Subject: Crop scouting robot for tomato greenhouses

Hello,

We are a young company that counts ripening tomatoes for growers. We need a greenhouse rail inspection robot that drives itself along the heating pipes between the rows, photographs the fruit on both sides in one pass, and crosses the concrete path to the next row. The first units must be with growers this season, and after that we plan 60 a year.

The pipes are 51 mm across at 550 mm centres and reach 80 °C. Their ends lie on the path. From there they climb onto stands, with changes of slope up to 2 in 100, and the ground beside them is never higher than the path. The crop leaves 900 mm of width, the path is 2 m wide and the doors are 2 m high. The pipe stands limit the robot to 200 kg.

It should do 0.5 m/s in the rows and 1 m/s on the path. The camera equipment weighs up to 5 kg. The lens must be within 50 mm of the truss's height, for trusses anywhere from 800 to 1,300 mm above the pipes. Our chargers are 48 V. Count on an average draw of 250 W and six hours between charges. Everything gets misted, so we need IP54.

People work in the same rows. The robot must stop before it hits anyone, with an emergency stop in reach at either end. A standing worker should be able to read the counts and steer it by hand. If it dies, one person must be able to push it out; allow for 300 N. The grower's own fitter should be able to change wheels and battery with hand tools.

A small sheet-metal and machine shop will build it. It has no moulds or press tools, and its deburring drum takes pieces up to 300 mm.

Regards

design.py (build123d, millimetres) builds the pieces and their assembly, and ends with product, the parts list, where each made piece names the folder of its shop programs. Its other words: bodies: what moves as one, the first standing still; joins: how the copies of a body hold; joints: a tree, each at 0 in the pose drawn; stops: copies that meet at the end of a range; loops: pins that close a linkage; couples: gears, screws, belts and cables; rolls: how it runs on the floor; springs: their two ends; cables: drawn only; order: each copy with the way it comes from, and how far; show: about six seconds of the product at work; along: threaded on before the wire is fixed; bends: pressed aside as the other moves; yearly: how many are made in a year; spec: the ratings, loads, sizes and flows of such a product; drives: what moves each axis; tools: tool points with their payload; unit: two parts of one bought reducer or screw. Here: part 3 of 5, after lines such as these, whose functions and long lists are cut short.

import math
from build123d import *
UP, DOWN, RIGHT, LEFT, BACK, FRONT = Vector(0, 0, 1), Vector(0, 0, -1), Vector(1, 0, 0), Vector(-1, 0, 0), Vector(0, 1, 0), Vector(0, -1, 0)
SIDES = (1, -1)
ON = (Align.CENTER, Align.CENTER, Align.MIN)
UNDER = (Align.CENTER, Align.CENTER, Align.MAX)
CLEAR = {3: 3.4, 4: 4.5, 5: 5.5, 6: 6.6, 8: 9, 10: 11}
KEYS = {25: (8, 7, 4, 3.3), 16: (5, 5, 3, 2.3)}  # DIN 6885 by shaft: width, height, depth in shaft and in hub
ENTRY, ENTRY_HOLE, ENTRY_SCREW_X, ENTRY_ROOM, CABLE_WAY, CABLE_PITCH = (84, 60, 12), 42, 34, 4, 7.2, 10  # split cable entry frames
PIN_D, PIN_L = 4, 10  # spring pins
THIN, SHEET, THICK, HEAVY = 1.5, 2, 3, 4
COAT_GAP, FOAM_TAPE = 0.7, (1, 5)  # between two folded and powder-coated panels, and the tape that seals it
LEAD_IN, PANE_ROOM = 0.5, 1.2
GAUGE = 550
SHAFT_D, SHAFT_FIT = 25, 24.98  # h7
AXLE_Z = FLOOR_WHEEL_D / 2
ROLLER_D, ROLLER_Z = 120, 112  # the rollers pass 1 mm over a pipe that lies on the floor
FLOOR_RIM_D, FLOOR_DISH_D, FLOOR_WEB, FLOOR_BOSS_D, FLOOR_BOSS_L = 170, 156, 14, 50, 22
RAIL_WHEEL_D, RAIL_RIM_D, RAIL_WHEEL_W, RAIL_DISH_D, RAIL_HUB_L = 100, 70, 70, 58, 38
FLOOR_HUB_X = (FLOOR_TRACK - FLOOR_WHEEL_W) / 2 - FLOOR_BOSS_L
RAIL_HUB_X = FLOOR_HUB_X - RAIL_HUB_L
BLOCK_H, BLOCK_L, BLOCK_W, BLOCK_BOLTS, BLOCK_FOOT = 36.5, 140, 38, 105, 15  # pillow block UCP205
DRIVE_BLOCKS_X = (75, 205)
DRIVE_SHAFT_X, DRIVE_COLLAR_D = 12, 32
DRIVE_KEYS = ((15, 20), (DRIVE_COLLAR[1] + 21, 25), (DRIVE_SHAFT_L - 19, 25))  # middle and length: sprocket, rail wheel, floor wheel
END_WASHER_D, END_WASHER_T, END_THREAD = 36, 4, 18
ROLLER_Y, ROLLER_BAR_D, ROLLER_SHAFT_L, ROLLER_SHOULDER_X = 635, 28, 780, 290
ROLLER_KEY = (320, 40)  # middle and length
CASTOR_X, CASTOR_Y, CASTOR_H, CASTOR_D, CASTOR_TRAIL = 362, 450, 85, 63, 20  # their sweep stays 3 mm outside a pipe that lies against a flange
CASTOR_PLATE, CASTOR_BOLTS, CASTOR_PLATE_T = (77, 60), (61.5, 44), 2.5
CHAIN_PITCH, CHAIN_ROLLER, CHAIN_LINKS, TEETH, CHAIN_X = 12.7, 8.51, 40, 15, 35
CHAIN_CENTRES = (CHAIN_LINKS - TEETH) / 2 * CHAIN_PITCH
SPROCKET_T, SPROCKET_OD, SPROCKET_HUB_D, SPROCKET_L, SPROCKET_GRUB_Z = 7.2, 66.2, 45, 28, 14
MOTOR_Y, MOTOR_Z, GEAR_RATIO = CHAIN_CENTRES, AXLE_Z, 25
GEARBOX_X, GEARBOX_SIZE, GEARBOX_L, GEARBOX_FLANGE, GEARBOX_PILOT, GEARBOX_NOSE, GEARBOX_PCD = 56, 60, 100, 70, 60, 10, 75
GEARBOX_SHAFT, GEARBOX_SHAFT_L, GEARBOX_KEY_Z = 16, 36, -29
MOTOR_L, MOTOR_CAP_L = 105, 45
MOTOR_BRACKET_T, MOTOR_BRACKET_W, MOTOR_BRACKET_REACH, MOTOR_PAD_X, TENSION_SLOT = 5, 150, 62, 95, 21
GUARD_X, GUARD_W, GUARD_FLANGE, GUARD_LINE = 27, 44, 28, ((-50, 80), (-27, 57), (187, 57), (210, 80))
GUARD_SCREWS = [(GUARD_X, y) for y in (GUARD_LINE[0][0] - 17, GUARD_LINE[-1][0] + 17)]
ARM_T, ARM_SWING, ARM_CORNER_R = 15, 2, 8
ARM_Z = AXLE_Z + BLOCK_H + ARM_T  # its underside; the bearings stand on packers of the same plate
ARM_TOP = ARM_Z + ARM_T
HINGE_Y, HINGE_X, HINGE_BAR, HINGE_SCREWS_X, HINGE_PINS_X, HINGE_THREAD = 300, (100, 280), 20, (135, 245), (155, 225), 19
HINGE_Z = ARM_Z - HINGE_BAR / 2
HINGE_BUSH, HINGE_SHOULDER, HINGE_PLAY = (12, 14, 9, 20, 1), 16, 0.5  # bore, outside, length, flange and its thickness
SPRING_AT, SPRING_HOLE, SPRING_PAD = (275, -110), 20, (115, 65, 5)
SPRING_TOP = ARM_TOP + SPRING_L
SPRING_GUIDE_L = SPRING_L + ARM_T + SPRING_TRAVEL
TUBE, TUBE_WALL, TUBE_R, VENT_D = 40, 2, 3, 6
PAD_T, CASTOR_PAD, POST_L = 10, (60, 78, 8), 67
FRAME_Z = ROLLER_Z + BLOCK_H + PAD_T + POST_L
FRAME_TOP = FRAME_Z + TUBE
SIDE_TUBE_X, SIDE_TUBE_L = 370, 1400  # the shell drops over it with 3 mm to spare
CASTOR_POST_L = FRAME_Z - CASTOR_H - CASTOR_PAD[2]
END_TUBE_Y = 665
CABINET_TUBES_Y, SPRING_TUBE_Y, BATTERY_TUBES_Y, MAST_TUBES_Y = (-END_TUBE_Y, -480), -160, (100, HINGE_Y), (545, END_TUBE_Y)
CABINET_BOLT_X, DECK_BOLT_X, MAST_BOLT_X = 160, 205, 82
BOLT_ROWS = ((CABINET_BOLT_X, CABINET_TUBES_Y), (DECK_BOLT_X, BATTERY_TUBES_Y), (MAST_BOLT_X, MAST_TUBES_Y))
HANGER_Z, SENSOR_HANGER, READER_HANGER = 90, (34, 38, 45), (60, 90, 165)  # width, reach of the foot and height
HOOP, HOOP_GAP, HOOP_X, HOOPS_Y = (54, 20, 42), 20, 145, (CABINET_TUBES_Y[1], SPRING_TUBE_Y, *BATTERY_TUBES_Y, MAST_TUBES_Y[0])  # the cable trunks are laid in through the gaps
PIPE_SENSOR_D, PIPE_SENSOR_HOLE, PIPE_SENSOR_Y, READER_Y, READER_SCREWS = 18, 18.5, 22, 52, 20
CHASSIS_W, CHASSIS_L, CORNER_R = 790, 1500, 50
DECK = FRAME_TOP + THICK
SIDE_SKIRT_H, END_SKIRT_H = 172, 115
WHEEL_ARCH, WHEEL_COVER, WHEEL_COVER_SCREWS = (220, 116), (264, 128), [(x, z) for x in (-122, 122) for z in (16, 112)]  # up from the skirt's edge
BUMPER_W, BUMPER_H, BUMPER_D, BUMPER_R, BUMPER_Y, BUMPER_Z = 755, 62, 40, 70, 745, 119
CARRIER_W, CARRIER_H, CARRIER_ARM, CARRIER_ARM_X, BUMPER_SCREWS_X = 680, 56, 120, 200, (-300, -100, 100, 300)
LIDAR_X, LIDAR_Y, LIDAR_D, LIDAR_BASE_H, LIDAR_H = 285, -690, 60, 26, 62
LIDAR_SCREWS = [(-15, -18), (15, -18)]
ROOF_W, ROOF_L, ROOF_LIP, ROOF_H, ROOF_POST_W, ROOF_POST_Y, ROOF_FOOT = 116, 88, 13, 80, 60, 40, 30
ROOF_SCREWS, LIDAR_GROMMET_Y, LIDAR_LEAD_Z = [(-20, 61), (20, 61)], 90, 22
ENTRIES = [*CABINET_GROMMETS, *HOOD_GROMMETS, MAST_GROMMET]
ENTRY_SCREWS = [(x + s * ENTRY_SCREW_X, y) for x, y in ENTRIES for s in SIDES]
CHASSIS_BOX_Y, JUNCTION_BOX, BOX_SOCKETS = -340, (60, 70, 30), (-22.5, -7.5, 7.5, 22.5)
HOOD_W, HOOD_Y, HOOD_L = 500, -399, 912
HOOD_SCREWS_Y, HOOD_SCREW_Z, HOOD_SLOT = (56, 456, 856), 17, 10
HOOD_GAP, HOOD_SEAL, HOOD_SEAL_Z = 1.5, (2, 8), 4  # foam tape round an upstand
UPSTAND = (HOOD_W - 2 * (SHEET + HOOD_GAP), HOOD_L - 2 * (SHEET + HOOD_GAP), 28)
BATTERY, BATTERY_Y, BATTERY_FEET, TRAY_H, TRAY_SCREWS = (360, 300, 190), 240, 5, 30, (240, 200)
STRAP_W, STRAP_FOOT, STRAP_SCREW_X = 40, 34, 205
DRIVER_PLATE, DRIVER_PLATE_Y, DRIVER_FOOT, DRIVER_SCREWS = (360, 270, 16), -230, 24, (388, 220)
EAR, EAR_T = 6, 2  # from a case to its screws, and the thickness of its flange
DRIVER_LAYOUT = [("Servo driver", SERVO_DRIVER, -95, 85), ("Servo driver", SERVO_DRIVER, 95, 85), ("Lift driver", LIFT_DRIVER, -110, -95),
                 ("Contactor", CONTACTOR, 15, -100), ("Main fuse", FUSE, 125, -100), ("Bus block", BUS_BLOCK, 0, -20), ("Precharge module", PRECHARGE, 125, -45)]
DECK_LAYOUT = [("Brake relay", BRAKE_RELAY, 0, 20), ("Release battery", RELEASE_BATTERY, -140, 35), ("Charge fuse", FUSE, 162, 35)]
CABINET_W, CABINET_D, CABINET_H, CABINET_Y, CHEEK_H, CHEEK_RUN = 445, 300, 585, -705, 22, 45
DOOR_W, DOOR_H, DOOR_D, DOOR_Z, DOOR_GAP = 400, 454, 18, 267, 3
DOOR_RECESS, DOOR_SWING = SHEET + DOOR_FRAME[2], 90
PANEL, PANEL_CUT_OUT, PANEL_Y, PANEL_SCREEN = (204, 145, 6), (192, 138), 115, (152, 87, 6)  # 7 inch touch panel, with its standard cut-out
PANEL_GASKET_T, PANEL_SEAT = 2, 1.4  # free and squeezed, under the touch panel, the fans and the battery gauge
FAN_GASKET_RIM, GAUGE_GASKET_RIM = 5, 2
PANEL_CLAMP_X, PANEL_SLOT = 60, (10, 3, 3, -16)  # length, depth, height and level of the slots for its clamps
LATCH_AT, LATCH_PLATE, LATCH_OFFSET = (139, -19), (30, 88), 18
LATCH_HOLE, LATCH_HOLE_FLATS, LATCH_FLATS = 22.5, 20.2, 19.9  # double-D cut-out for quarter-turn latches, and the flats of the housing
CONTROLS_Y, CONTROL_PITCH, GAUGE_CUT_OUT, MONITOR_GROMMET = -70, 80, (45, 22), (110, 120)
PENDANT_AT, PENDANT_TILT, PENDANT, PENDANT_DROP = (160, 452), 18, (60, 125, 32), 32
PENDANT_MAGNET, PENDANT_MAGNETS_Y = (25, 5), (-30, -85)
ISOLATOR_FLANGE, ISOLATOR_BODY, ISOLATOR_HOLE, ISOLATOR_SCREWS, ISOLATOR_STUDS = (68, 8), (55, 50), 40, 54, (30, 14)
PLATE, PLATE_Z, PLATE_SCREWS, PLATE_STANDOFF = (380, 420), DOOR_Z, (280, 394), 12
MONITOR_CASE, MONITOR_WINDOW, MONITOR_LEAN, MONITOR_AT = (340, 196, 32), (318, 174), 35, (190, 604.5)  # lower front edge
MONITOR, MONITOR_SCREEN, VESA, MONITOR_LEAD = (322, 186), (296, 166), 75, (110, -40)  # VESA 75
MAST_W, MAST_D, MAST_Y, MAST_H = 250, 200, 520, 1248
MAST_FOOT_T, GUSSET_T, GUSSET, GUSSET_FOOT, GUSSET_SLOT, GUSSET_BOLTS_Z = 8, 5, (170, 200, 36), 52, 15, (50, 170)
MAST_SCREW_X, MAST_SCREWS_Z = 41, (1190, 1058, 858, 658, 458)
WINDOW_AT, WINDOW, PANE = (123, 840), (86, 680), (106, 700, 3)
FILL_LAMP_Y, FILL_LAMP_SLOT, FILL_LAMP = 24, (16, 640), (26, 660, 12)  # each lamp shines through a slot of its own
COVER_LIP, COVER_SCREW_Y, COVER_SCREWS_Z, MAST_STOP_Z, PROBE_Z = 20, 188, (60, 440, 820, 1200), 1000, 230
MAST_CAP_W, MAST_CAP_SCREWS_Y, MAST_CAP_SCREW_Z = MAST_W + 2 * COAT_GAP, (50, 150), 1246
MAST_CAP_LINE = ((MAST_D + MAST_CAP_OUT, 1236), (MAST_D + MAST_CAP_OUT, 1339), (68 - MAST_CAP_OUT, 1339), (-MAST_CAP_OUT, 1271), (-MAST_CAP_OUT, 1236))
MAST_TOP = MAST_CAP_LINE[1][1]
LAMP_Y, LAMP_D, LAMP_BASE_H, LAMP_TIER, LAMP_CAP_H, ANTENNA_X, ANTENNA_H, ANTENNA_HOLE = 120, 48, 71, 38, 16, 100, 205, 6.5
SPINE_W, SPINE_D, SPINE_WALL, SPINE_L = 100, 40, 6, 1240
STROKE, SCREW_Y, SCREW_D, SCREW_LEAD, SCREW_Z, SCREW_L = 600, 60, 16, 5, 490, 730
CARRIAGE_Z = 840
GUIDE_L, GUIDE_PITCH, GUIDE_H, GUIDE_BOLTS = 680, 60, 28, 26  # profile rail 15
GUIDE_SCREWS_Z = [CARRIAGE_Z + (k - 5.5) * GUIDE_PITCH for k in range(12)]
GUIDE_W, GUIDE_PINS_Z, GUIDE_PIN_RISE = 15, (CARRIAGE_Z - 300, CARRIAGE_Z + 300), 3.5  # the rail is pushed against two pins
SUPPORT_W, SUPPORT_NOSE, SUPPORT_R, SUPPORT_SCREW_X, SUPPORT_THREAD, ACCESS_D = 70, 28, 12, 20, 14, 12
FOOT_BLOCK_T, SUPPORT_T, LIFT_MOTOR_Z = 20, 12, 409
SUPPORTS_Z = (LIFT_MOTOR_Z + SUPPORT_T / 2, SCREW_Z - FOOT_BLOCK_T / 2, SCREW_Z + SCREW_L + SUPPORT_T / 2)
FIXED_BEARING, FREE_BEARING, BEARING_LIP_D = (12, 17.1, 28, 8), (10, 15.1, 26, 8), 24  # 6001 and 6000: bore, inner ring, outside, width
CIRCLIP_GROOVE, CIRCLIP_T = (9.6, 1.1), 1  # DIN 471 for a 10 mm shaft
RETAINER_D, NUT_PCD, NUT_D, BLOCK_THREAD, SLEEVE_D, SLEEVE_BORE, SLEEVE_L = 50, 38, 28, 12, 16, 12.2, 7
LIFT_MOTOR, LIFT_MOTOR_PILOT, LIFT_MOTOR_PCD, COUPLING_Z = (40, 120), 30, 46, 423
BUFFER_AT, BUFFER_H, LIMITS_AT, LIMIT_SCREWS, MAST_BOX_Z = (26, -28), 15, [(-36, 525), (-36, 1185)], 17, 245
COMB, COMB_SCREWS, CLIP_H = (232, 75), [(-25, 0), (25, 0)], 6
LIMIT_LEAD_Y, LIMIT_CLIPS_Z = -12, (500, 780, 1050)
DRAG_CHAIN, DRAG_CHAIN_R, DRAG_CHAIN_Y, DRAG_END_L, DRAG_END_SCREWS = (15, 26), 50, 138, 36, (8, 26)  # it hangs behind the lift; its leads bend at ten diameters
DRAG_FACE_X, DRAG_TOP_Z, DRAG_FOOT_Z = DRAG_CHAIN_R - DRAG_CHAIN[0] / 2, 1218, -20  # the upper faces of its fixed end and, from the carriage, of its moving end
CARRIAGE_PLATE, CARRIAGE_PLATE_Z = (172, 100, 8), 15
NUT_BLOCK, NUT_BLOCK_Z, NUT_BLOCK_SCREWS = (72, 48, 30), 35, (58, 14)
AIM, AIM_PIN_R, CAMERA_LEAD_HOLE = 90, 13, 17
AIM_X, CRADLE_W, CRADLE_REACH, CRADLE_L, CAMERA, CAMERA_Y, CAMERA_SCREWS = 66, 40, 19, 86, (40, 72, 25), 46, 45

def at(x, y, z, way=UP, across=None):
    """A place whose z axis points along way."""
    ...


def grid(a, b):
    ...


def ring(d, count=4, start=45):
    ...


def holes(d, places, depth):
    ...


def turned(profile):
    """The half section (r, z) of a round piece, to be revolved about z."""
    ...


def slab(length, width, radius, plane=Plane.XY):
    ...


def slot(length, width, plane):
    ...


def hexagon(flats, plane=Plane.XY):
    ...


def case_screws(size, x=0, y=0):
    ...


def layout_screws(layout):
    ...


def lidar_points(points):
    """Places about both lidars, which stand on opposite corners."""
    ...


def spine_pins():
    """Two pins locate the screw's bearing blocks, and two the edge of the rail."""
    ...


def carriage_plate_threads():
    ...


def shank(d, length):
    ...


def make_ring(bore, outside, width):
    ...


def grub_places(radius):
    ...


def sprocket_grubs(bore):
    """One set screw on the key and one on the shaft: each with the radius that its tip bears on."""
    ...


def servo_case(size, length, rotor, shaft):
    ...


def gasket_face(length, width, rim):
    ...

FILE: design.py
def make_touch_panel():
    with BuildPart() as panel:
        extrude(slab(*PANEL[:2], 4), PANEL[2])
        chamfer(panel.faces().sort_by(Axis.Z)[-1].edges(), 1.5)
        extrude(slab(PANEL_CUT_OUT[0] - 1, PANEL_CUT_OUT[1] - 1, 2), -28)
        with Locations((0, PANEL_SCREEN[2], PANEL[2])):
            Box(PANEL_SCREEN[0] + 2 * PANE_ROOM, PANEL_SCREEN[1] + 2 * PANE_ROOM, 2, align=UNDER, mode=Mode.SUBTRACT)
        with Locations((0, 20 - PANEL[1] / 2, PANEL[2])):  # seam above the lower band
            Box(PANEL[0], 0.8, 1, mode=Mode.SUBTRACT)
        length, depth, height, level = PANEL_SLOT
        with Locations(*[(x, y, level) for x, y in grid(2 * PANEL_CLAMP_X, PANEL_CUT_OUT[1] - 1)]):
            Box(length, 2 * depth, height, mode=Mode.SUBTRACT)
    return panel.part


def make_screen(width, height):
    with BuildPart() as screen:
        Box(width, height, 1, align=ON)
    return screen.part


def make_panel_clamp():
    """It hooks into a slot of the touch panel; its screw bears on the door."""
    length, depth, height, _ = PANEL_SLOT
    with BuildPart() as clamp:
        with Locations((0, 5.5, 0)):
            Box(14, 11, 8)
        Box(length, 2 * depth, height)
        holes(4, [(0, 6)], 4)
    return clamp.part


def make_monitor():
    with BuildPart() as monitor:
        extrude(slab(*MONITOR, 3, Plane.XY.offset(-THIN)), 2 * THIN - MONITOR_CASE[2])
        with Locations((0, 0, -THIN)):
            Box(MONITOR_SCREEN[0] + 2 * PANE_ROOM, MONITOR_SCREEN[1] + 2 * PANE_ROOM, 1.5, align=UNDER, mode=Mode.SUBTRACT)
        holes(4, [(x, y, THIN - MONITOR_CASE[2]) for x, y in grid(VESA, VESA)], 9)
        holes(26, [(*MONITOR_LEAD, THIN - MONITOR_CASE[2])], 18)  # the recess of its socket
    return monitor.part


def make_latch():
    with BuildPart() as latch:
        extrude(slot(LATCH_PLATE[1], LATCH_PLATE[0], Plane((0, LATCH_OFFSET, 0), BACK, UP)), 6)
        fillet(latch.faces().sort_by(Axis.Z)[-1].edges(), 2)
        with BuildSketch(Plane((0, LATCH_OFFSET + 2, 6), BACK, UP)):  # the gap round the flush lever
            SlotOverall(72, 19)
            SlotOverall(70, 17, mode=Mode.SUBTRACT)
        extrude(amount=-2, mode=Mode.SUBTRACT)
        with BuildSketch():
            Circle(11)
            Rectangle(LATCH_FLATS, LATCH_PLATE[0], mode=Mode.INTERSECT)
        extrude(amount=-22)
        holes(10, [(0, 0, 6), (0, 2 * LATCH_OFFSET + 6, 6)], 1.5)
        holes(10.1, [(0, 0, -22)], 18)
    return latch.part


def make_latch_tongue():
    with BuildPart() as tongue:
        extrude(slot(72, 22, Plane((25, 0, -DOOR_RECESS))), -5)
        face = tongue.faces().sort_by(Axis.Z)[-1]
        chamfer(face.edges(), 7, 4, reference=face)  # the ramp draws the door into its gasket
        with Locations((0, 0, -4.1)):
            Cylinder(5, DOOR_RECESS, align=UNDER)
    return tongue.part


def control_body(collar, depth):
    """A one-piece control for a 22 mm hole: the collar seats on z = 0, and the terminals lie at the far end."""
    with BuildPart() as body:
        revolve(turned([(0, -depth), (10.5, -depth), (10.5, -14), (11, -14), (11, 0), (14.75, 0), (14.75, collar - 1), (13.75, collar), (0, collar)]), Axis.Z)
    return body.part


def make_control_body():
    return control_body(10, 42)


def make_stop_head():
    with BuildPart() as head:
        revolve(turned([(0, 10), (13, 10), (13, 22), (20, 27), (20, 32), (14, 35), (0, 36)]), Axis.Z)
    return head.part


def make_start_cap():
    with BuildPart() as cap:
        revolve(turned([(0, 10), (11.5, 10), (11.5, 21), (10, 23), (0, 23)]), Axis.Z)
    return cap.part


def make_joystick_lever():
    with BuildPart() as lever:
        revolve(turned([(0, 10), (12, 10), (11, 18), (4, 22), (3, 36), (0, 36)]), Axis.Z)
        with Locations((0, 0, 39)):
            Sphere(8)
    return lever.part


def make_selector_knob():
    with BuildPart() as knob:
        with Locations((0, 0, 10)):
            Cylinder(11.5, 5, align=ON)
        extrude(slot(26, 9, Plane((0, 0, 15), BACK, UP)), 13)
    return knob.part


def make_isolator():
    """Its flange lies under z = 0, against the inside of the wall; two M8 studs stand on its back."""
    (side, t), (d, depth), (pitch, stud) = ISOLATOR_FLANGE, ISOLATOR_BODY, ISOLATOR_STUDS
    with BuildPart() as body:
        extrude(slab(side, side, 7), -t)
        Cylinder(d / 2, depth, align=UNDER)
        Cylinder(ISOLATOR_HOLE / 2 - 0.25, SHEET + 4, align=ON)
        with Locations(*[(s * pitch / 2, 0, -depth) for s in SIDES]):
            Cylinder(4, stud, align=UNDER)
        holes(4, grid(ISOLATOR_SCREWS, ISOLATOR_SCREWS), t)
    return body.part


def make_isolator_knob():
    with BuildPart() as knob:
        with Locations((0, 0, SHEET + 4)):
            Cylinder(19, 6, align=ON)
        extrude(slot(38, 10, Plane((0, 0, SHEET + 10))), 14)
    return knob.part


def make_release_switch():
    with BuildPart() as switch:
        add(control_body(4, 42))
        holes(20, [(0, 0, 4)], 1)  # the flush button
    return switch.part


def make_socket_cap():
    """It hangs on a strap when the charger is plugged in."""
    with BuildPart() as cap:
        revolve(turned([(14.75, 4), (16.5, 4), (16.5, 14), (15.5, 15), (0, 15), (0, 12), (13.75, 12), (14.75, 11)]), Axis.Z)
    return cap.part


def make_charge_socket():
    with BuildPart() as socket:
        add(control_body(12, 28))
        holes(5, [(x, y, 12) for x, y in ring(12, 3, 90)], 10)
    return socket.part


def make_battery_gauge():
    length, width = GAUGE_CUT_OUT
    with BuildPart() as gauge:
        extrude(slab(length + 6, width + 6, 2), 5)
        extrude(gasket_face(length, width, GAUGE_GASKET_RIM), PANEL_SEAT, mode=Mode.SUBTRACT)
        Box(length - 0.2, width - 0.2, 20, align=UNDER)
        with Locations((0, 0, -SHEET)):  # snap barbs
            Box(length + 1, 8, 3, align=UNDER)
    return gauge.part


def make_gauge_gasket():
    with BuildPart() as gasket:
        extrude(gasket_face(*GAUGE_CUT_OUT, GAUGE_GASKET_RIM), PANEL_GASKET_T)
    return gasket.part


def make_pendant_socket():
    with BuildPart() as socket:
        revolve(turned([(0, -9), (8, -9), (8, -SHEET - 2.5), (9.5, -SHEET - 2.5), (9.5, -SHEET), (8, -SHEET), (8, 10), (0, 10)]), Axis.Z)
    return socket.part


def make_pendant_plug():
    with BuildPart() as plug:
        revolve(turned([(8, 4), (9.5, 4), (9.5, 14), (7.5, 15), (7.5, 30), (5, 36), (0, 36), (0, 10), (8, 10)]), Axis.Z)
    return plug.part


def make_pendant():
    """The origin is at the top of its magnetic back."""
    width, length, depth = PENDANT
    with BuildPart() as case:
        with Locations((0, -length / 2, 0)):
            Box(*PENDANT, align=ON)
        fillet(case.edges(), 4)
        holes(PENDANT_MAGNET[0] + 0.1, [(0, y) for y in PENDANT_MAGNETS_Y], PENDANT_MAGNET[1])
    return case.part


def make_pendant_magnet():
    with BuildPart() as magnet:
        Cylinder(PENDANT_MAGNET[0] / 2, PENDANT_MAGNET[1], align=ON)
        chamfer(magnet.edges().filter_by(GeomType.CIRCLE), 0.2)
    return magnet.part


def make_pendant_stop():
    with BuildPart() as head:
        revolve(turned([(0, 0), (8, 0), (8, 8), (14, 11), (14, 19), (10, 23), (0, 24)]), Axis.Z)
    return head.part


def make_pendant_knob():
    with BuildPart() as knob:
        Cylinder(11, 5, align=ON)
        Cylinder(5, 17, align=ON)
    return knob.part


def make_pendant_gland():
    with BuildPart() as gland:
        extrude(hexagon(17), 6)
        Cone(7.5, 5, 22, align=ON)
    return gland.part


def make_pendant_switch():
    with BuildPart() as switch:
        extrude(slab(28, 15, 2), 3)
        with Locations((0, 0, 3)):
            Box(20, 8, 2, mode=Mode.SUBTRACT)
    return switch.part


def make_lamp_base():
    with BuildPart() as base:
        revolve(turned([(0, -16), (11, -16), (11, 0), (LAMP_D / 2, 0), (LAMP_D / 2, LAMP_BASE_H), (0, LAMP_BASE_H)]), Axis.Z)
    return base.part


def make_lamp_tier(height):
    with BuildPart() as tier:
        Cylinder(LAMP_D / 2, height, align=ON)
        chamfer(tier.edges().filter_by(GeomType.CIRCLE), 1)
    return tier.part


def make_antenna():
    with BuildPart() as antenna:
        revolve(turned([(0, -12), (3.175, -12), (3.175, 0), (7.5, 0), (7.5, 28), (6.5, 32), (6, 100), (2.5, ANTENNA_H - 2), (1.5, ANTENNA_H), (0, ANTENNA_H)]), Axis.Z)
    return antenna.part


def make_climate_probe():
    with BuildPart() as probe:
        add(control_body(6, 16))
        Cylinder(7, 40, align=ON)
        with Locations(*[(0, 0, z) for z in (14, 22, 30, 38)]):  # radiation shield
            Cone(17, 12, 4, align=ON)
    return probe.part


# Bought lift parts


def make_guide_rail():
    """It lies along x, on z = 0."""
    with BuildPart() as rail:
        Box(GUIDE_L, 15, 15, align=ON)
        with Locations((0, 7.5, 9), (0, -7.5, 9)):
            Box(GUIDE_L, 4, 4, mode=Mode.SUBTRACT)
        with Locations(*[(z - CARRIAGE_Z, 0, 15) for z in GUIDE_SCREWS_Z]):
            CounterBoreHole(CLEAR[4] / 2, 3.75, 5.3)
    return rail.part

def make_guide_carriage():
    with BuildPart() as carriage:
        with Locations((0, 0, 4.3)):
            Box(39.4, 34, GUIDE_H - 4.3, align=ON)
            Box(61.4, 33, GUIDE_H - 5.3, align=ON)
        Box(70, 15.1, 15.05, align=ON, mode=Mode.SUBTRACT)
        with Locations((0, 6.55, 9), (0, -6.55, 9)):  # the balls in their tracks
            Box(61.4, 2, 3.9)
        holes(4, [(x, y, GUIDE_H) for x, y in grid(GUIDE_BOLTS, GUIDE_BOLTS)], 5)
    return carriage.part


def make_ball_screw():
    r, fixed, free = SCREW_D / 2, FIXED_BEARING[0] / 2, FREE_BEARING[0] / 2
    with BuildPart() as screw:
        revolve(turned([(0, -51), (5, -51), (5, -36), (fixed, -36), (fixed, 0), (r, 0), (r, SCREW_L), (free, SCREW_L), (free, SCREW_L + 11), (0, SCREW_L + 11)]), Axis.Z)
        with Locations((0, 0, SCREW_L + FREE_BEARING[3])):
            add(make_ring(CIRCLIP_GROOVE[0], SCREW_D, CIRCLIP_GROOVE[1]), mode=Mode.SUBTRACT)
    return screw.part


def make_ball_nut():
    with BuildPart() as nut:
        Cylinder(24, 10, align=UNDER)
        Box(48, 40, 10, align=UNDER, mode=Mode.INTERSECT)
        Cylinder(NUT_D / 2, 40, align=ON)
        Hole(SCREW_D / 2)
        holes(CLEAR[5], [(x, y, -5) for x, y in ring(NUT_PCD)], 5)
    return nut.part


def make_lift_motor():
    """Its flange lies on z = 0, with brake and encoder at the +z end."""
    size, length = LIFT_MOTOR
    with BuildPart() as case:
        add(servo_case(size, length - 30, 20, 8))
        extrude(slab(size, size, 2), 8)
        extrude(slab(size - 1, size - 1, 6, Plane.XY.offset(length - 30)), 30)
        with Locations(*[(s * 10, 0, length) for s in SIDES]):  # sockets for power and brake, and for the encoder
            Cylinder(6, 8, align=ON)
        Cylinder(LIFT_MOTOR_PILOT / 2, 2.5, align=UNDER)
        Cylinder(4.05, 28, mode=Mode.SUBTRACT)
        holes(4, ring(LIFT_MOTOR_PCD), 9)
    return case.part


def make_lift_rotor():
    end = LIFT_MOTOR[1] - 30
    with BuildPart() as rotor:
        revolve(turned([(0, -25), (4, -25), (4, 14.1), (10, 14.1), (10, end - 14.1), (4, end - 14.1), (4, end - 1), (0, end - 1)]), Axis.Z)
    return rotor.part


COUPLING_GRUBS = ((5, 4), (24, 5))  # height, and the radius of the shaft there


def make_coupling():
    with BuildPart() as coupling:
        revolve(turned([(4, 0), (12.5, 0), (12.5, 11), (11.5, 11), (11.5, 19), (12.5, 19), (12.5, 30), (5, 30), (5, 14), (4, 14)]), Axis.Z)
        holes(4, [at(0, 12.5, z, BACK) for z, _ in COUPLING_GRUBS], 10)
    return coupling.part


def make_buffer():
    with BuildPart() as buffer:
        revolve(turned([*shank(4, 10), (7.5, 0), (7.5, BUFFER_H - 2), (5.5, BUFFER_H), (0, BUFFER_H)]), Axis.Z)
    return buffer.part


def make_limit_switch():
    with BuildPart() as switch:
        extrude(slab(18, 2 * LIMIT_SCREWS + 10, 3), 4)
        extrude(slab(18, 22, 2), GUIDE_H - 2)
        holes(CLEAR[4], [(0, s * LIMIT_SCREWS) for s in SIDES], 4)
    return switch.part


def make_camera():
    """Its back lies on z = 0; a stereo pair flanks the colour lens."""
    with BuildPart() as camera:
        extrude(slab(*CAMERA[:2], 8), CAMERA[2])
        extrude(slab(CAMERA[0] - 6, CAMERA[1] - 6, 5, Plane.XY.offset(CAMERA[2])), -2, mode=Mode.SUBTRACT)
        holes(3, [(0, s * CAMERA_SCREWS / 2) for s in SIDES], 6)
    return camera.part


def make_camera_front():
    with BuildPart() as front:
        extrude(slab(CAMERA[0] - 6, CAMERA[1] - 6, 5, Plane.XY.offset(CAMERA[2] - 2)), 1)
        with Locations((0, 0, CAMERA[2] - 1)):
            with GridLocations(0, 22, 1, 3):
                Cylinder(6, 1, align=ON)
    return front.part


def make_fill_lamp():
    """An opaque channel under z = 0, open only toward its lens."""
    width, length, depth = FILL_LAMP
    with BuildPart() as channel:
        extrude(slab(width, length, 2), -depth)
        extrude(slab(FILL_LAMP_SLOT[0] - 1, FILL_LAMP_SLOT[1] - 1, 3.5), -3, mode=Mode.SUBTRACT)
    return channel.part


def make_fill_lamp_lens():
    with BuildPart() as lens:
        extrude(slab(FILL_LAMP_SLOT[0] - 1, FILL_LAMP_SLOT[1] - 1, 3.5, Plane.XY.offset(-3)), 3 + SHEET)
    return lens.part


def make_chain_end():
    """An end link of the energy chain, with a tie comb for its two leads. It lies on z = 0 and hangs from y = 0."""
    height, width = DRAG_CHAIN
    with BuildPart() as link:
        Box(width, DRAG_END_L, height, align=(Align.CENTER, Align.MAX, Align.MIN))
        with Locations((0, 0, 4)):
            Box(width - 6, DRAG_END_L, height, align=(Align.CENTER, Align.MAX, Align.MIN), mode=Mode.SUBTRACT)
        with Locations(*[(x, 0, 4) for x in (-2.5, 2.5)]):
            Box(2, 3, 6, align=(Align.CENTER, Align.MAX, Align.MIN))
        holes(CLEAR[4], [(0, -z) for z in DRAG_END_SCREWS], 4)
    return link.part


def make_star_knob():
    with BuildPart() as knob:
        revolve(turned([*shank(5, 10), (6, 0), (6, 8), (12.5, 9), (12.5, 15), (11, 16), (0, 16)]), Axis.Z)
        holes(8, [(x, y, 12) for x, y in ring(28, 7, 0)], 4)
    return knob.part


# Where each copy goes, and in what order
# Every screw of castors, drives and lift is set with thread locker; only those on the ends of shafts are listed as joins

PLACES, BODIES, JOINS = {}, {"chassis": []}, []


def xyz(v):
    return [round(c, 4) + 0.0 for c in v]


class Bench:
    """A run of assembly steps. Unless told otherwise, a copy comes from its own +z and belongs to the bench's body."""

    def __init__(self, name=None, body=None):
        self.name, self.body, self.steps = name, body, []

    def copy(self, piece, place, body):
        PLACES.setdefault(piece, []).append(place)
        name = f"{piece}-{len(PLACES[piece])}"
        if body or self.body:
            BODIES.setdefault(body or self.body, []).append(name)
        return name

    def put(self, piece, places, way=None, travel=40, body=None, join=None, **words):
        """join is (how, copy, ...): what each of these copies is joined to."""
        names, by_way = [], {}
        for place in places if isinstance(places, list) else [places]:
            names.append(self.copy(piece, place, body))
            by_way.setdefault(tuple(xyz(way or Plane(place).z_dir)), []).append(names[-1])
            JOINS.extend([names[-1], other, join[0]] for other in (join or ())[1:])
        self.steps += [{"put": some, **(words or {"from": list(v), "travel": travel})} for v, some in by_way.items()]
        return names if isinstance(places, list) else names[0]

    def unit(self, parts, way=None, travel=None, **words):
        """The parts of one bought unit, each (piece, place) or (piece, place, body)."""
        names = [self.copy(piece, place, body[0] if body else None) for piece, place, *body in parts]
        self.steps.append({"put": names, **(words or {"from": xyz(way), "travel": travel})})
        return names

    def mount(self, group, way=None, travel=None, **words):
        self.steps += [{"group": group.name, "steps": group.steps}, {"put": ["@" + group.name], **(words or {"from": xyz(way), "travel": travel})}]


def on(frame, points, z=0, way=UP):
    return [frame * at(x, y, z, way) for x, y in points]


def outward(frame):
    return Plane(frame).z_dir


FLOOR, OVER = Location(), Rot(0, 180, 0)
CORNERS = [Rot(0, 0, 0), Rot(0, 0, 180)]
CABINET, HOOD, MAST = Pos(0, CABINET_Y, DECK), Pos(0, HOOD_Y, DECK), Pos(0, MAST_Y, DECK)
LIFT = MAST * Pos(0, SHEET + SPINE_D, 0)
DOOR = CABINET * at(0, 0, DOOR_Z, FRONT)
CAP_AT = CABINET * Pos(0, CABINET_D / 2, CABINET_H)
PLATE_AT = CABINET * at(0, CABINET_D - PLATE_STANDOFF - SHEET, PLATE_Z, FRONT)
SCREEN_AT = CABINET * Pos(0, *MONITOR_AT) * Rot(90 - MONITOR_LEAN, 0, 0) * Pos(0, MONITOR_CASE[1] / 2, 0)
HOLDER_AT = CABINET * Pos(CABINET_W / 2, *PENDANT_AT)
PENDANT_PLACE = HOLDER_AT * Rot(0, -PENDANT_TILT, 0) * at(SHEET + THIN, 0, -PENDANT_DROP, RIGHT)
DRIVERS_AT = Pos(0, DRIVER_PLATE_Y, DECK + DRIVER_PLATE[2])
BATTERY_AT = Pos(0, BATTERY_Y, DECK + SHEET)
CHASSIS_BOX_AT, MAST_BOX_AT = at(0, CHASSIS_BOX_Y, FRAME_TOP, DOWN), LIFT * at(0, 0, MAST_BOX_Z, BACK)
SIDE_NAME = {1: "right", -1: "left"}
ROLLERS = {"front roller": -ROLLER_Y, "rear roller": ROLLER_Y}
CASTORS = {f"{end} {SIDE_NAME[s]} castor": at(s * CASTOR_X, y, CASTOR_H, UP, BACK) for end, y in (("front", -CASTOR_Y), ("rear", CASTOR_Y)) for s in SIDES}
SENSOR_PLACES = [turn * Pos(GAUGE / 2, BUMPER_Y - HEAVY, HANGER_Z) for turn in CORNERS[::-1]]  # ahead of each roller, so that they see the pipe's end first
READER_PLACE = Pos(0, CABINET_TUBES_Y[1] + TUBE / 2, HANGER_Z) * CORNERS[1]
LUGS_X = (HINGE_X[0] - HINGE_PLAY - HINGE_BUSH[4], HINGE_X[1] + HINGE_PLAY + HINGE_BUSH[4])  # the faces toward the arm
LUGS, ARM_STOPS = {}, {}


def motor_place(s):
    return at(s * GEARBOX_X, MOTOR_Y, MOTOR_Z, RIGHT * s, BACK * s)


def lug_places(s):
    return [at(s * x, HINGE_Y, HINGE_Z, RIGHT * s * k, BACK * s * k) for x, k in zip(LUGS_X, SIDES)]


def key_place(shaft, d, z):
    return shaft * at(d / 2 - KEYS[d][2], 0, z, RIGHT, UP)


def weld_frame(line):
    """MIG fillet welds, in a jig; the lugs of each arm are then reamed in line."""
    middle = FRAME_Z + TUBE / 2
    sides = {1: line.put("Side tube", at(SIDE_TUBE_X, 0, middle, BACK, RIGHT), UP)}
    tubes = {}
    for piece, ys, holes_face in (("Cabinet tube", CABINET_TUBES_Y, UP), ("Cross tube", [SPRING_TUBE_Y], DOWN), ("Battery tube", BATTERY_TUBES_Y, UP), ("Mast tube", MAST_TUBES_Y, UP)):
        tubes.update(zip(ys, line.put(piece, [at(0, y, middle, RIGHT, holes_face) for y in ys], UP, 60, join=("weld", sides[1]))))
    sides[-1] = line.put("Side tube", at(-SIDE_TUBE_X, 0, middle, BACK, LEFT), LEFT, join=("weld", *tubes.values()))
    for x, ys in BOLT_ROWS:
        for y in ys:
            line.put("Frame boss", [at(s * x, y, FRAME_TOP) for s in SIDES], travel=60, join=("weld", tubes[y]))
    for s in SIDES:
        for y in ROLLERS.values():
            post = line.put("Bearing post", at(s * SIDE_TUBE_X, y, FRAME_Z - POST_L / 2), DOWN, 150, join=("weld", sides[s]))
            line.put("Bearing pad", at(s * SIDE_TUBE_X, y, ROLLER_Z + BLOCK_H), DOWN, 80, join=("weld", post))
        for y in (-CASTOR_Y, CASTOR_Y):
            post = line.put("Castor post", at(s * SIDE_TUBE_X, y, FRAME_Z - CASTOR_POST_L / 2), DOWN, 150, join=("weld", sides[s]))
            line.put("Castor pad", at(s * CASTOR_X, y, CASTOR_H, UP, RIGHT * s), DOWN, join=("weld", post))
        LUGS[s] = line.put("Hinge lug", lug_places(s), DOWN, 150, join=("weld", tubes[HINGE_Y]))
        line.put("Spring pad", at(s * SPRING_AT[0], SPRING_AT[1], SPRING_TOP + SPRING_PAD[2] / 2, UP * s, RIGHT * s), UP, join=("weld", tubes[SPRING_TUBE_Y], sides[s]))
    for turn, y, hanger_place in zip(CORNERS, (-END_TUBE_Y, END_TUBE_Y), SENSOR_PLACES):
        carrier = line.put("Bumper carrier", turn * Pos(0, -BUMPER_Y, BUMPER_Z), DOWN, 150, join=("weld", tubes[y]))
        line.put("Sensor hanger", hanger_place, DOWN, 80, join=("weld", carrier))
    line.put("Reader hanger", READER_PLACE, DOWN, 180, join=("weld", tubes[CABINET_TUBES_Y[1]]))
    for y in HOOPS_Y:
        line.put("Cable hoop", [at(s * HOOP_X, y, FRAME_Z, UP, RIGHT * s) for s in SIDES], DOWN, 150, join=("weld", tubes[y]))
    for s in SIDES:
        line.put("Tube plug", [at(s * SIDE_TUBE_X, k * SIDE_TUBE_L / 2, middle, BACK * k) for k in SIDES], join=("press", sides[s]))


def fit_underside(line):
    for turn, way in zip(CORNERS, (FRONT, BACK)):
        place = turn * Pos(0, -BUMPER_Y, BUMPER_Z)
        JOINS.append([*line.unit([("Bumper", place), ("Bumper rail", place)], way, 80), "glue"])
        line.put("Button screw M6x12", [place * at(x, HEAVY, 0, BACK) for x in BUMPER_SCREWS_X])
    for hanger_place in SENSOR_PLACES:
        place = hanger_place * Pos(0, -PIPE_SENSOR_Y)
        line.put("Pipe sensor", place, DOWN, 80)
        line.put("Sensor nut", [place * at(0, 0, HEAVY), place * at(0, 0, 0, DOWN)])
    place = READER_PLACE * Pos(0, -READER_Y)
    line.put("Tag reader", place, DOWN)
    line.put("Button screw M4x12", on(place, [(0, s * READER_SCREWS) for s in SIDES], HEAVY))
    for name, place in CASTORS.items():
        wheel = place * at(-CASTOR_TRAIL, 0, CASTOR_D / 2 - CASTOR_H, BACK)
        line.unit([("Castor plate", place), ("Castor fork", place, name), ("Castor wheel", wheel, name + " wheel")], DOWN, 120)
        line.put("Button screw M6x12", on(place, grid(*CASTOR_BOLTS), -CASTOR_PLATE_T, DOWN), travel=100)


def slide_on_block(bench, x, y, z, grubs, way, travel, body):
    """A pillow block, foot up, with its grub screws toward that side. Gives the places of its bolts."""
    place = at(x, y, z + BLOCK_H, DOWN, FRONT * grubs)
    bench.unit([("Pillow block", place), ("Pillow block ring", place, body)], way, travel)
    bench.put("Set screw M6x6", [place * p for p in grub_places(SHAFT_FIT / 2 + 6)], body=body)
    return on(place, [(s * BLOCK_BOLTS / 2, 0) for s in SIDES], BLOCK_FOOT)


def fit_sprocket(bench, piece, place, bore, way, body):
    bench.put(piece, place, way, 60, body)
    bench.put("Set screw M6x10", [place * at(*(v * (r + 10) + UP * SPROCKET_GRUB_Z), v) for v, r in sprocket_grubs(bore)], body=body)


def fit_roller(line, name, y):
    bench, bolts = Bench(name), []
    shaft = at(0, y, ROLLER_Z, RIGHT, UP)
    bench.put("Roller shaft", shaft, body=name)
    bench.put("Key 8x7x40", [key_place(shaft, SHAFT_D, s * ROLLER_KEY[0]) for s in SIDES], body=name)
    for s in SIDES:
        bench.put("Flanged wheel", at(s * ROLLER_SHOULDER_X, y, ROLLER_Z, RIGHT * s, UP), travel=180, body=name)
        bolts += slide_on_block(bench, s * SIDE_TUBE_X, y, ROLLER_Z, s, RIGHT * s, 60, name)
        if s > 0:
            bench.put("Roller tube", shaft, LEFT, 660, name)
    line.mount(bench, DOWN, 200)
    line.put("Flange bolt M10x25", bolts, travel=120)


def build_half_shaft(s, axle):
    """Gives the bench, and the places of its bolts."""
    side, out = SIDE_NAME[s], RIGHT * s
    bench, drive, shaft = Bench(side + " half shaft", side + " arm"), side + " drive", axle * Pos(0, 0, DRIVE_SHAFT_X)
    steel = bench.put("Drive shaft", shaft, body=drive)
    bolts = [p for x in DRIVE_BLOCKS_X[::-1] for p in slide_on_block(bench, s * x, 0, AXLE_Z, -s, -out, 240, drive)]
    bench.put("Bearing packer", [Pos(s * x, 0, AXLE_Z + BLOCK_H) for x in DRIVE_BLOCKS_X])
    keys = [(f"Key 8x7x{length}", key_place(shaft, SHAFT_D, z)) for z, length in DRIVE_KEYS]
    bench.put(*keys[0], body=drive)
    fit_sprocket(bench, "Wheel sprocket", axle * Pos(0, 0, CHAIN_X) * Rot(180, 0, 0), SHAFT_D, -out, drive)
    for key, hub, cover, x, start in ((keys[1], "Rail wheel hub", "Rail tread", RAIL_HUB_X, RAIL_HUB_L - RAIL_WHEEL_W), (keys[2], "Floor wheel hub", "Tyre", FLOOR_HUB_X, FLOOR_BOSS_L)):
        bench.put(*key, body=drive)
        bench.unit([(hub, axle * Pos(0, 0, x), drive), (cover, axle * Pos(0, 0, x + start), drive)], out, 140)
    web = FLOOR_HUB_X + FLOOR_BOSS_L + FLOOR_WEB
    bench.put("End washer", axle * Pos(0, 0, web), travel=60, body=drive)
    bench.put("Cap screw M8x20", axle * Pos(0, 0, web + END_WASHER_T), travel=70, body=drive, join=("glue", steel))  # thread locker
    return bench, bolts


def build_drive_motor(s, chain):
    side, out = SIDE_NAME[s], RIGHT * s
    bench, motor, pinion = Bench(side + " motor", side + " arm"), motor_place(s), side + " pinion"
    sprocket = chain * Pos(CHAIN_CENTRES, 0, 0) * Rot(0, 0, 90 - 180 / TEETH)
    output, rear = sprocket * Pos(0, 0, GEARBOX_X - CHAIN_X), motor * Pos(0, 0, GEARBOX_L)
    bench.put("Motor bracket", at(s * GEARBOX_X, MOTOR_Y, MOTOR_Z, UP, out))
    bench.unit([("Gearbox", motor), ("Gearbox output", output, pinion), ("Drive motor", rear), ("Drive rotor", rear, side + " rotor"), ("Drive encoder", rear * Pos(0, 0, MOTOR_L))], out, 130)
    bench.put("Cap screw M5x16", on(motor, ring(GEARBOX_PCD), -MOTOR_BRACKET_T, DOWN), travel=60)
    bench.put("Key 5x5x25", key_place(output, GEARBOX_SHAFT, GEARBOX_KEY_Z), body=pinion)
    fit_sprocket(bench, "Motor sprocket", sprocket * Rot(180, 0, 0), GEARBOX_SHAFT, -out, pinion)  # its teeth run close to the gearbox's bearings
    return bench


def build_arm(s):
    side, out = SIDE_NAME[s], RIGHT * s
    bench, chain = Bench(side + " arm", side + " arm"), at(s * CHAIN_X, 0, AXLE_Z, out, BACK)
    plate = bench.put("Swing arm", at(0, 0, ARM_Z + ARM_T / 2, UP * s, out), UP)
    bench.put("Locating pin", [at(s * x, HINGE_Y, ARM_Z + PIN_L / 2, DOWN) for x in HINGE_PINS_X], join=("press", plate))
    bench.put("Hinge bar", at(0, HINGE_Y, HINGE_Z, out, UP), DOWN)
    bench.put("Cap screw M8x30", [at(s * x, HINGE_Y, ARM_TOP) for x in HINGE_SCREWS_X])
    half_shaft, bolts = build_half_shaft(s, chain * Rot(0, 0, 90) * Pos(0, 0, -CHAIN_X))
    bench.mount(half_shaft, DOWN, 120)
    bench.put("Flange bolt M10x45", bolts, travel=160)
    bench.mount(build_drive_motor(s, chain), DOWN, 120)
    bench.put("Flange bolt M10x20", [at(s * MOTOR_PAD_X, MOTOR_Y + k * BLOCK_BOLTS / 2, ARM_Z - MOTOR_BRACKET_T, DOWN) for k in SIDES], travel=160)
    bench.put("Chain", chain, in_place="wound")
    guard = Bench(side + " chain guard", side + " arm")
    strip = guard.put("Chain guard", Pos(s * GUARD_X, 0, ARM_Z))
    for k in SIDES:
        guard.put("Guard side", at(s * GUARD_X + k * (GUARD_W - THIN) / 2, 0, 0, RIGHT), RIGHT * k, join=("weld", strip))
    bench.mount(guard, DOWN, 160)
    bench.put("Button screw M5x12", [at(s * x, y, ARM_Z - THIN, DOWN) for x, y in GUARD_SCREWS], travel=160)
    return bench


def fit_drive(line, s):
    """The arm is hinged first and then used as a lever to compress its spring."""
    x, y = s * SPRING_AT[0], SPRING_AT[1]
    for place, lug in zip(lug_places(s), LUGS[s]):
        line.put("Hinge bush", place, join=("press", lug))
    guide = line.put("Spring guide", at(x, y, SPRING_TOP), DOWN, 140)
    line.put("Cap screw M8x20", at(x, y, SPRING_TOP + SPRING_PAD[2]))
    line.put("Arm spring", at(x, y, ARM_TOP), DOWN, 160)
    line.mount(build_arm(s), DOWN, 250)
    line.put("Hinge screw", [at(s * end, HINGE_Y, HINGE_Z, LEFT * s * k) for end, k in zip(HINGE_X, SIDES)], body=SIDE_NAME[s] + " arm")
    washer = line.put("End washer", at(x, y, SPRING_TOP - SPRING_GUIDE_L, DOWN), travel=140)
    line.put("Cap screw M8x20", at(x, y, SPRING_TOP - SPRING_GUIDE_L - END_WASHER_T, DOWN), travel=140, join=("glue", guide))  # thread locker
    ARM_STOPS[s] = {ARM_SWING: guide, -ARM_SWING: washer}


def wheel_cover_place(s):
    return at(s * CHASSIS_W / 2, 0, FRAME_TOP - SIDE_SKIRT_H, RIGHT * s, BACK * s)


def fit_shell(line):
    """The skirts are TIG welded to the deck and to each other, and ground flush; the upstand is welded on and its seam sealed. Four bolts under the hood, and those of cabinet and mast, clamp the deck to the frame."""
    bench = Bench("shell")
    deck = bench.put("Deck", Pos(0, 0, FRAME_TOP))
    sides = bench.put("Side skirt", [at(s * CHASSIS_W / 2, 0, FRAME_TOP, UP, BACK * s) for s in SIDES], DOWN, join=("weld", deck))
    bench.put("End skirt", [turn * Pos(0, -CHASSIS_L / 2, FRAME_TOP) for turn in CORNERS], DOWN, 200, join=("weld", deck, *sides))
    rail_x, middle = UPSTAND[0] / 2, HOOD * Pos(0, HOOD_L / 2)
    rails = [bench.put("Hood rail", HOOD * at(s * rail_x, HOOD_L / 2, 0, UP, RIGHT * s), join=("weld", deck)) for s in SIDES]
    bench.put("Hood sill", [middle * turn * at(0, -UPSTAND[1] / 2, 0, FRONT) for turn in CORNERS], UP, join=("weld", deck, *rails))
    bench.put("Hood seal", middle * Pos(0, 0, HOOD_SEAL_Z), join=("glue", *rails))
    for s, skirt_side in zip(SIDES, sides):
        bench.put("Clinch nut M5", on(wheel_cover_place(s), WHEEL_COVER_SCREWS, -SHEET, DOWN), join=("press", skirt_side))
    for s, rail in zip(SIDES, rails):
        bench.put("Clinch nut M5", [HOOD * at(s * (rail_x - SHEET), y, HOOD_SCREW_Z, LEFT * s) for y in HOOD_SCREWS_Y], join=("press", rail))
    pressed = ("press", deck)
    bench.put("Clinch nut M6", on(Pos(0, BATTERY_Y, FRAME_TOP), [*grid(*TRAY_SCREWS), (STRAP_SCREW_X, 0), (-STRAP_SCREW_X, 0)], 0, DOWN), join=pressed)
    bench.put("Clinch nut M5", on(Pos(0, DRIVER_PLATE_Y), grid(*DRIVER_SCREWS), FRAME_TOP, DOWN) + on(FLOOR, lidar_points(ROOF_SCREWS), FRAME_TOP, DOWN), join=pressed)
    bench.put("Clinch nut M4", on(FLOOR, case_screws(JUNCTION_BOX, 0, CHASSIS_BOX_Y), DECK) + on(FLOOR, layout_screws(DECK_LAYOUT) + ENTRY_SCREWS, FRAME_TOP, DOWN), join=pressed)
    for turn in CORNERS:
        bench.put("Cable entry", [Pos(x, y, DECK) * turn for x, y in ENTRIES])
    bench.put("Button screw M4x20", on(FLOOR, ENTRY_SCREWS, DECK + ENTRY[2]))
    bench.put("Lidar grommet", on(FLOOR, lidar_points([(0, LIDAR_GROMMET_Y)]), DECK), join=("snap", deck))
    for turn in CORNERS:
        place = turn * Pos(LIDAR_X, LIDAR_Y, DECK)
        bench.unit([("Lidar base", place), ("Lidar head", place)], UP, 40)
        bench.put("Button screw M3x8", on(place, LIDAR_SCREWS, -THICK, DOWN))
        guard = Bench(f"lidar guard {len(PLACES['Lidar base'])}")
        post = guard.put("Lidar post", place)
        guard.put("Lidar roof", place * Pos(0, ROOF_POST_Y + HEAVY - ROOF_L / 2 - SHEET, ROOF_H), join=("weld", post))
        guard.put("Post grommet", place * at(0, ROOF_POST_Y + HEAVY, LIDAR_LEAD_Z, BACK), join=("snap", post))
        bench.mount(guard, UP, 90)
        bench.put("Button screw M5x10", on(place, ROOF_SCREWS, HEAVY))
    bench.put("Junction box", CHASSIS_BOX_AT)
    bench.put("Button screw M4x8", on(CHASSIS_BOX_AT, case_screws(JUNCTION_BOX), EAR_T))
    line.mount(bench, UP, 220)
    line.put("Flange bolt M10x20", [at(s * DECK_BOLT_X, y, DECK) for s in SIDES for y in BATTERY_TUBES_Y])
    for s in SIDES:
        line.put("Wheel cover", wheel_cover_place(s))
        line.put("Button screw M5x8", on(wheel_cover_place(s), WHEEL_COVER_SCREWS, SHEET))


def build_ball_screw():
    bench, screw = Bench("ball screw"), LIFT * Pos(0, SCREW_Y, SCREW_Z)
    nut, top, width = LIFT * Pos(0, SCREW_Y, CARRIAGE_Z + NUT_BLOCK_Z), screw * Pos(0, 0, SCREW_L), FIXED_BEARING[3]
    bench.put("Screw foot", screw)
    for k in (2, 1):
        place = screw * Pos(0, 0, -k * width)
        bench.unit([("Fixed bearing inner ring", place, "lift screw"), ("Fixed bearing outer ring", place)], UP, 40)
    bench.put("Bearing retainer", screw)
    bench.put("Button screw M4x8", on(screw, ring(NUT_PCD), SHEET))
    bench.put("Buffer", screw * Pos(*BUFFER_AT))
    spindle, _ = bench.unit([("Ball screw", screw, "lift screw"), ("Ball nut", nut, "carriage")], UP, 80)
    bench.put("Lock sleeve", screw * at(0, 0, -2 * width, DOWN), travel=60, body="lift screw")
    bench.put("Screw lock nut", screw * at(0, 0, -2 * width - SLEEVE_L, DOWN), body="lift screw", join=("glue", spindle))  # thread locker
    bench.put("Nut block", nut, travel=400, body="carriage")
    bench.put("Cap screw M5x20", on(nut, ring(NUT_PCD), -10, DOWN), body="carriage")
    bench.unit([("Free bearing inner ring", top, "lift screw"), ("Free bearing outer ring", top)], UP, 40)
    bench.put("Circlip", top * Pos(0, 0, FREE_BEARING[3] + CIRCLIP_GROOVE[1] - CIRCLIP_T), body="lift screw", join=("snap", spindle))
    bench.put("Screw head", top * OVER, UP)
    bench.put("Buffer", top * OVER * Pos(*BUFFER_AT))
    return bench


def build_chain_holder(piece, place, s, z, body):
    bench, end = Bench(piece.lower(), body), LIFT * at(s * DRAG_FACE_X, DRAG_CHAIN_Y, z, RIGHT * s, BACK * s)
    screws = [(0, -drop) for drop in DRAG_END_SCREWS]
    holder = bench.put(piece, place)
    bench.put("Clinch nut M4", on(end, screws, -THICK, DOWN), join=("press", holder))
    bench.put("Chain end", end)
    bench.put("Button screw M4x10", on(end, screws, 4))
    return bench


def build_lift():
    bench, guide = Bench("lift"), LIFT * at(0, 0, CARRIAGE_Z, BACK, UP)
    plate, t = LIFT * at(0, GUIDE_H, CARRIAGE_Z, BACK, LEFT), CARRIAGE_PLATE[2]
    through_spine = lambda zs: [LIFT * at(s * SUPPORT_SCREW_X, -SPINE_WALL, z, FRONT) for s in SIDES for z in zs]
    spine = bench.put("Spine", LIFT)
    bench.put("Cable clip", [LIFT * at(-SPINE_W / 2, LIMIT_LEAD_Y, z, LEFT) for z in LIMIT_CLIPS_Z], join=("glue", spine))
    block_pins, rail_pins = spine_pins()
    bench.put("Locating pin", [LIFT * at(x, rise - PIN_L, z, BACK) for pins, rise in ((block_pins, PIN_L / 2), (rail_pins, GUIDE_PIN_RISE)) for x, z in pins], join=("press", spine))
    bench.put("Junction box", MAST_BOX_AT)
    bench.put("Button screw M4x8", on(MAST_BOX_AT, case_screws(JUNCTION_BOX), EAR_T))
    bench.put("Guide rail", guide)
    bench.put("Cap screw M4x16", [LIFT * at(0, 9.7, z, BACK) for z in GUIDE_SCREWS_Z])
    bench.put("Guide carriage", guide, UP, 460, "carriage")
    for x, z in LIMITS_AT:
        place = LIFT * at(x, 0, z, BACK)
        bench.put("Limit switch", place)
        bench.put("Button screw M4x12", on(place, [(0, s * LIMIT_SCREWS) for s in SIDES], 4))
    carriage = bench.put("Carriage plate", plate, body="carriage")
    bench.put("Stop pin", on(plate, [(s * (AIM_X - AIM_PIN_R), 0) for s in SIDES], 1), body="carriage", join=("press", carriage))
    bench.put("Cap screw M4x12", on(plate, grid(GUIDE_BOLTS, GUIDE_BOLTS), t), body="carriage")
    bench.mount(build_ball_screw(), BACK, 100)
    bench.put("Cap screw M6x16", through_spine(SUPPORTS_Z[1:]), travel=60)
    comb = LIFT * Pos(0, 0, SCREW_Z + SCREW_L + SUPPORT_T)
    bench.put("Cable comb", comb)
    bench.mount(build_chain_holder("Chain hanger", comb * Pos(0, 0, THICK), 1, DRAG_TOP_Z, None), UP, 80)
    bench.put("Cap screw M4x16", on(comb * Pos(0, SCREW_Y), COMB_SCREWS, 2 * THICK))
    bench.mount(build_chain_holder("Chain bracket", LIFT * Pos(0, 0, CARRIAGE_Z), -1, CARRIAGE_Z + DRAG_FOOT_Z, "carriage"), BACK, 80)
    bench.put("Cap screw M5x60", on(plate, carriage_plate_threads()[:4], t + NUT_BLOCK[1] + THICK), travel=70, body="carriage")

    motor, flange = Bench("lift motor"), LIFT * at(0, SCREW_Y, LIFT_MOTOR_Z, DOWN)
    mount, coupling = LIFT * Pos(0, SCREW_Y, LIFT_MOTOR_Z + SUPPORT_T), LIFT * Pos(0, SCREW_Y, COUPLING_Z)
    grubs = [coupling * at(0, r + 8, z, BACK) for z, r in COUPLING_GRUBS]
    motor.put("Lift motor mount", mount * Pos(0, 0, -SUPPORT_T) * OVER, UP)
    motor.unit([("Lift motor", flange), ("Lift rotor", flange, "lift screw")], DOWN, 50)
    motor.put("Cap screw M4x20", on(mount, ring(LIFT_MOTOR_PCD)))
    motor.put("Coupling", coupling, body="lift screw")
    motor.put("Set screw M4x8", grubs[0], body="lift screw")
    bench.mount(motor, path=[[0, 0, -30], [0, 120, 0]])
    bench.put("Cap screw M6x16", through_spine(SUPPORTS_Z[:1]), travel=60)
    bench.put("Set screw M4x8", grubs[1], body="lift screw")

    for s in SIDES:
        body = SIDE_NAME[s] + " camera"
        head, cradle = Bench(body), LIFT * at(s * AIM_X, GUIDE_H + t, CARRIAGE_Z, BACK, RIGHT * s)
        camera = cradle * at(CRADLE_REACH, 0, CAMERA_Y, RIGHT)
        head.put("Camera cradle", cradle, body=body)
        head.unit([("Camera", camera, body), ("Camera front", camera, body)], RIGHT * s, 40)
        head.put("Button screw M3x8", on(camera, [(0, k * CAMERA_SCREWS / 2) for k in SIDES], -THICK, DOWN), body=body)
        bench.mount(head, BACK, 100)
        bench.put("Aim knob", cradle * Pos(0, 0, THICK), travel=100, body="carriage")

    foot, face = LIFT * Pos(0, -SPINE_D / 2, MAST_FOOT_T), SPINE_W / 2 + GUSSET_T
    for s, side in SIDE_NAME.items():
        bench.put(f"{side.capitalize()} gusset", foot * Pos(s * SPINE_W / 2, 0), RIGHT * s)
    bench.put("Cap screw M8x120", [foot * at(face, 0, z, RIGHT) for z in GUSSET_BOLTS_Z], travel=150)
    bench.put("Lock nut M8", [foot * at(-face, 0, z, LEFT) for z in GUSSET_BOLTS_Z])
    return bench


def fit_control(bench, body, head, place, panel):
    bench.unit([(body, place)] + [(head, place)] * bool(head), outward(place), 70)
    bench.put("Ring nut", place * at(0, 0, -panel, DOWN), travel=50)

def fit_mast(line):
    line.put("Mast foot", MAST)
    line.mount(build_lift(), UP, 60)
    line.put("Flange bolt M10x35", [at(s * MAST_BOLT_X, y, DECK + MAST_FOOT_T + GUSSET_T) for s in SIDES for y in MAST_TUBES_Y], travel=60)

    bench, inside = Bench("mast shell"), MAST_W / 2 - SHEET
    shell = bench.put("Mast shell", MAST)
    bench.put("Clinch nut M4", [MAST * at(s * inside, y, MAST_CAP_SCREW_Z, LEFT * s) for s in SIDES for y in MAST_CAP_SCREWS_Y], join=("press", shell))
    bench.put("Window", [MAST * at(s * inside, *WINDOW_AT, LEFT * s) for s in SIDES], join=("glue", shell))  # bedded on 1 mm of elastic foam tape
    for s in SIDES:
        place = MAST * at(s * inside, FILL_LAMP_Y, WINDOW_AT[1], RIGHT * s)
        channel, lens = bench.unit([("Fill lamp", place), ("Fill lamp lens", place)], LEFT * s, 40)
        JOINS.extend([channel, other, "glue"] for other in (lens, shell))  # on the same tape
    line.mount(bench, path=[[0, 0, 25], [0, -260, 0]])
    line.put("Button screw M4x8", [MAST * at(s * MAST_SCREW_X, 0, z, FRONT) for s in SIDES for z in MAST_SCREWS_Z])

    bench = Bench("mast cover")
    cover = bench.put("Mast cover", MAST)
    bench.put("Clinch nut M4", [MAST * at(s * (inside - COAT_GAP - SHEET), COVER_SCREW_Y, z, LEFT * s) for s in SIDES for z in COVER_SCREWS_Z], join=("press", cover))
    bench.put("Cover seal", [MAST * at(s * (inside - COAT_GAP), MAST_D - COVER_LIP + FOAM_TAPE[1] / 2, MAST_FOOT_T, UP, RIGHT * s) for s in SIDES], FRONT, join=("glue", cover))
    fit_control(bench, "Stop button", "Stop button head", MAST * at(0, MAST_D, MAST_STOP_Z, BACK), SHEET)
    fit_control(bench, "Climate probe", None, MAST * at(0, MAST_D, PROBE_Z, BACK), SHEET)
    line.mount(bench, BACK, 100)
    line.put("Button screw M4x8", [MAST * at(s * MAST_W / 2, COVER_SCREW_Y, z, RIGHT * s) for s in SIDES for z in COVER_SCREWS_Z])

    bench, top = Bench("mast cap"), MAST * Pos(0, 0, MAST_TOP)
    cap = bench.put("Mast cap", top)
    for s in SIDES:
        bench.put("Mast cap side", top * at(s * (MAST_CAP_W + SHEET) / 2 - SHEET / 2, 0, 0, RIGHT), RIGHT * s, join=("weld", cap))
    bench.put("Mast seal", MAST * Pos(0, MAST_D / 2, MAST_CAP_LINE[0][1] + 1), DOWN, join=("glue", cap))
    lamp = top * Pos(0, LAMP_Y)
    tiers = [(piece, lamp * Pos(0, 0, LAMP_BASE_H + k * LAMP_TIER)) for k, piece in enumerate(("Lamp green tier", "Lamp red tier", "Lamp buzzer"))]
    bench.unit([("Lamp base", lamp), *tiers], UP, 40)
    bench.put("Ring nut", lamp * at(0, 0, -SHEET, DOWN))
    bench.put("Antenna", on(lamp, [(s * ANTENNA_X, 0) for s in SIDES]))
    bench.put("Antenna nut", on(lamp, [(s * ANTENNA_X, 0) for s in SIDES], -SHEET, DOWN))
    line.mount(bench, UP, 60)
    line.put("Button screw M4x8", [MAST * at(s * (MAST_CAP_W / 2 + SHEET), y, MAST_CAP_SCREW_Z, RIGHT * s) for s in SIDES for y in MAST_CAP_SCREWS_Y])


def screw_on(bench, frame, layout):
    for piece, size, x, y in layout:
        bench.put(piece, frame * Pos(x, y), travel=80)
    bench.put("Button screw M4x8", on(frame, layout_screws(layout), EAR_T), travel=80)


def fit_power(line):
    bench = Bench("drivers")
    plate = bench.put("Driver plate", Pos(0, DRIVER_PLATE_Y, DECK))
    bench.put("Clinch nut M4", on(DRIVERS_AT, layout_screws(DRIVER_LAYOUT), -SHEET, DOWN), join=("press", plate))
    screw_on(bench, DRIVERS_AT, DRIVER_LAYOUT)
    line.mount(bench, UP, 100)
    line.put("Button screw M5x8", on(Pos(0, DRIVER_PLATE_Y), grid(*DRIVER_SCREWS), DECK + SHEET))
    screw_on(line, Pos(0, 0, DECK), DECK_LAYOUT)
    line.put("Battery tray", at(0, BATTERY_Y, DECK, DOWN), UP)
    line.put("Button screw M6x12", on(BATTERY_AT, grid(*TRAY_SCREWS)))
    line.put("Battery", BATTERY_AT, travel=120)
    line.put("Battery strap", Pos(0, BATTERY_Y, DECK), travel=220)
    line.put("Button screw M6x12", on(BATTERY_AT, [(s * STRAP_SCREW_X, 0) for s in SIDES]))
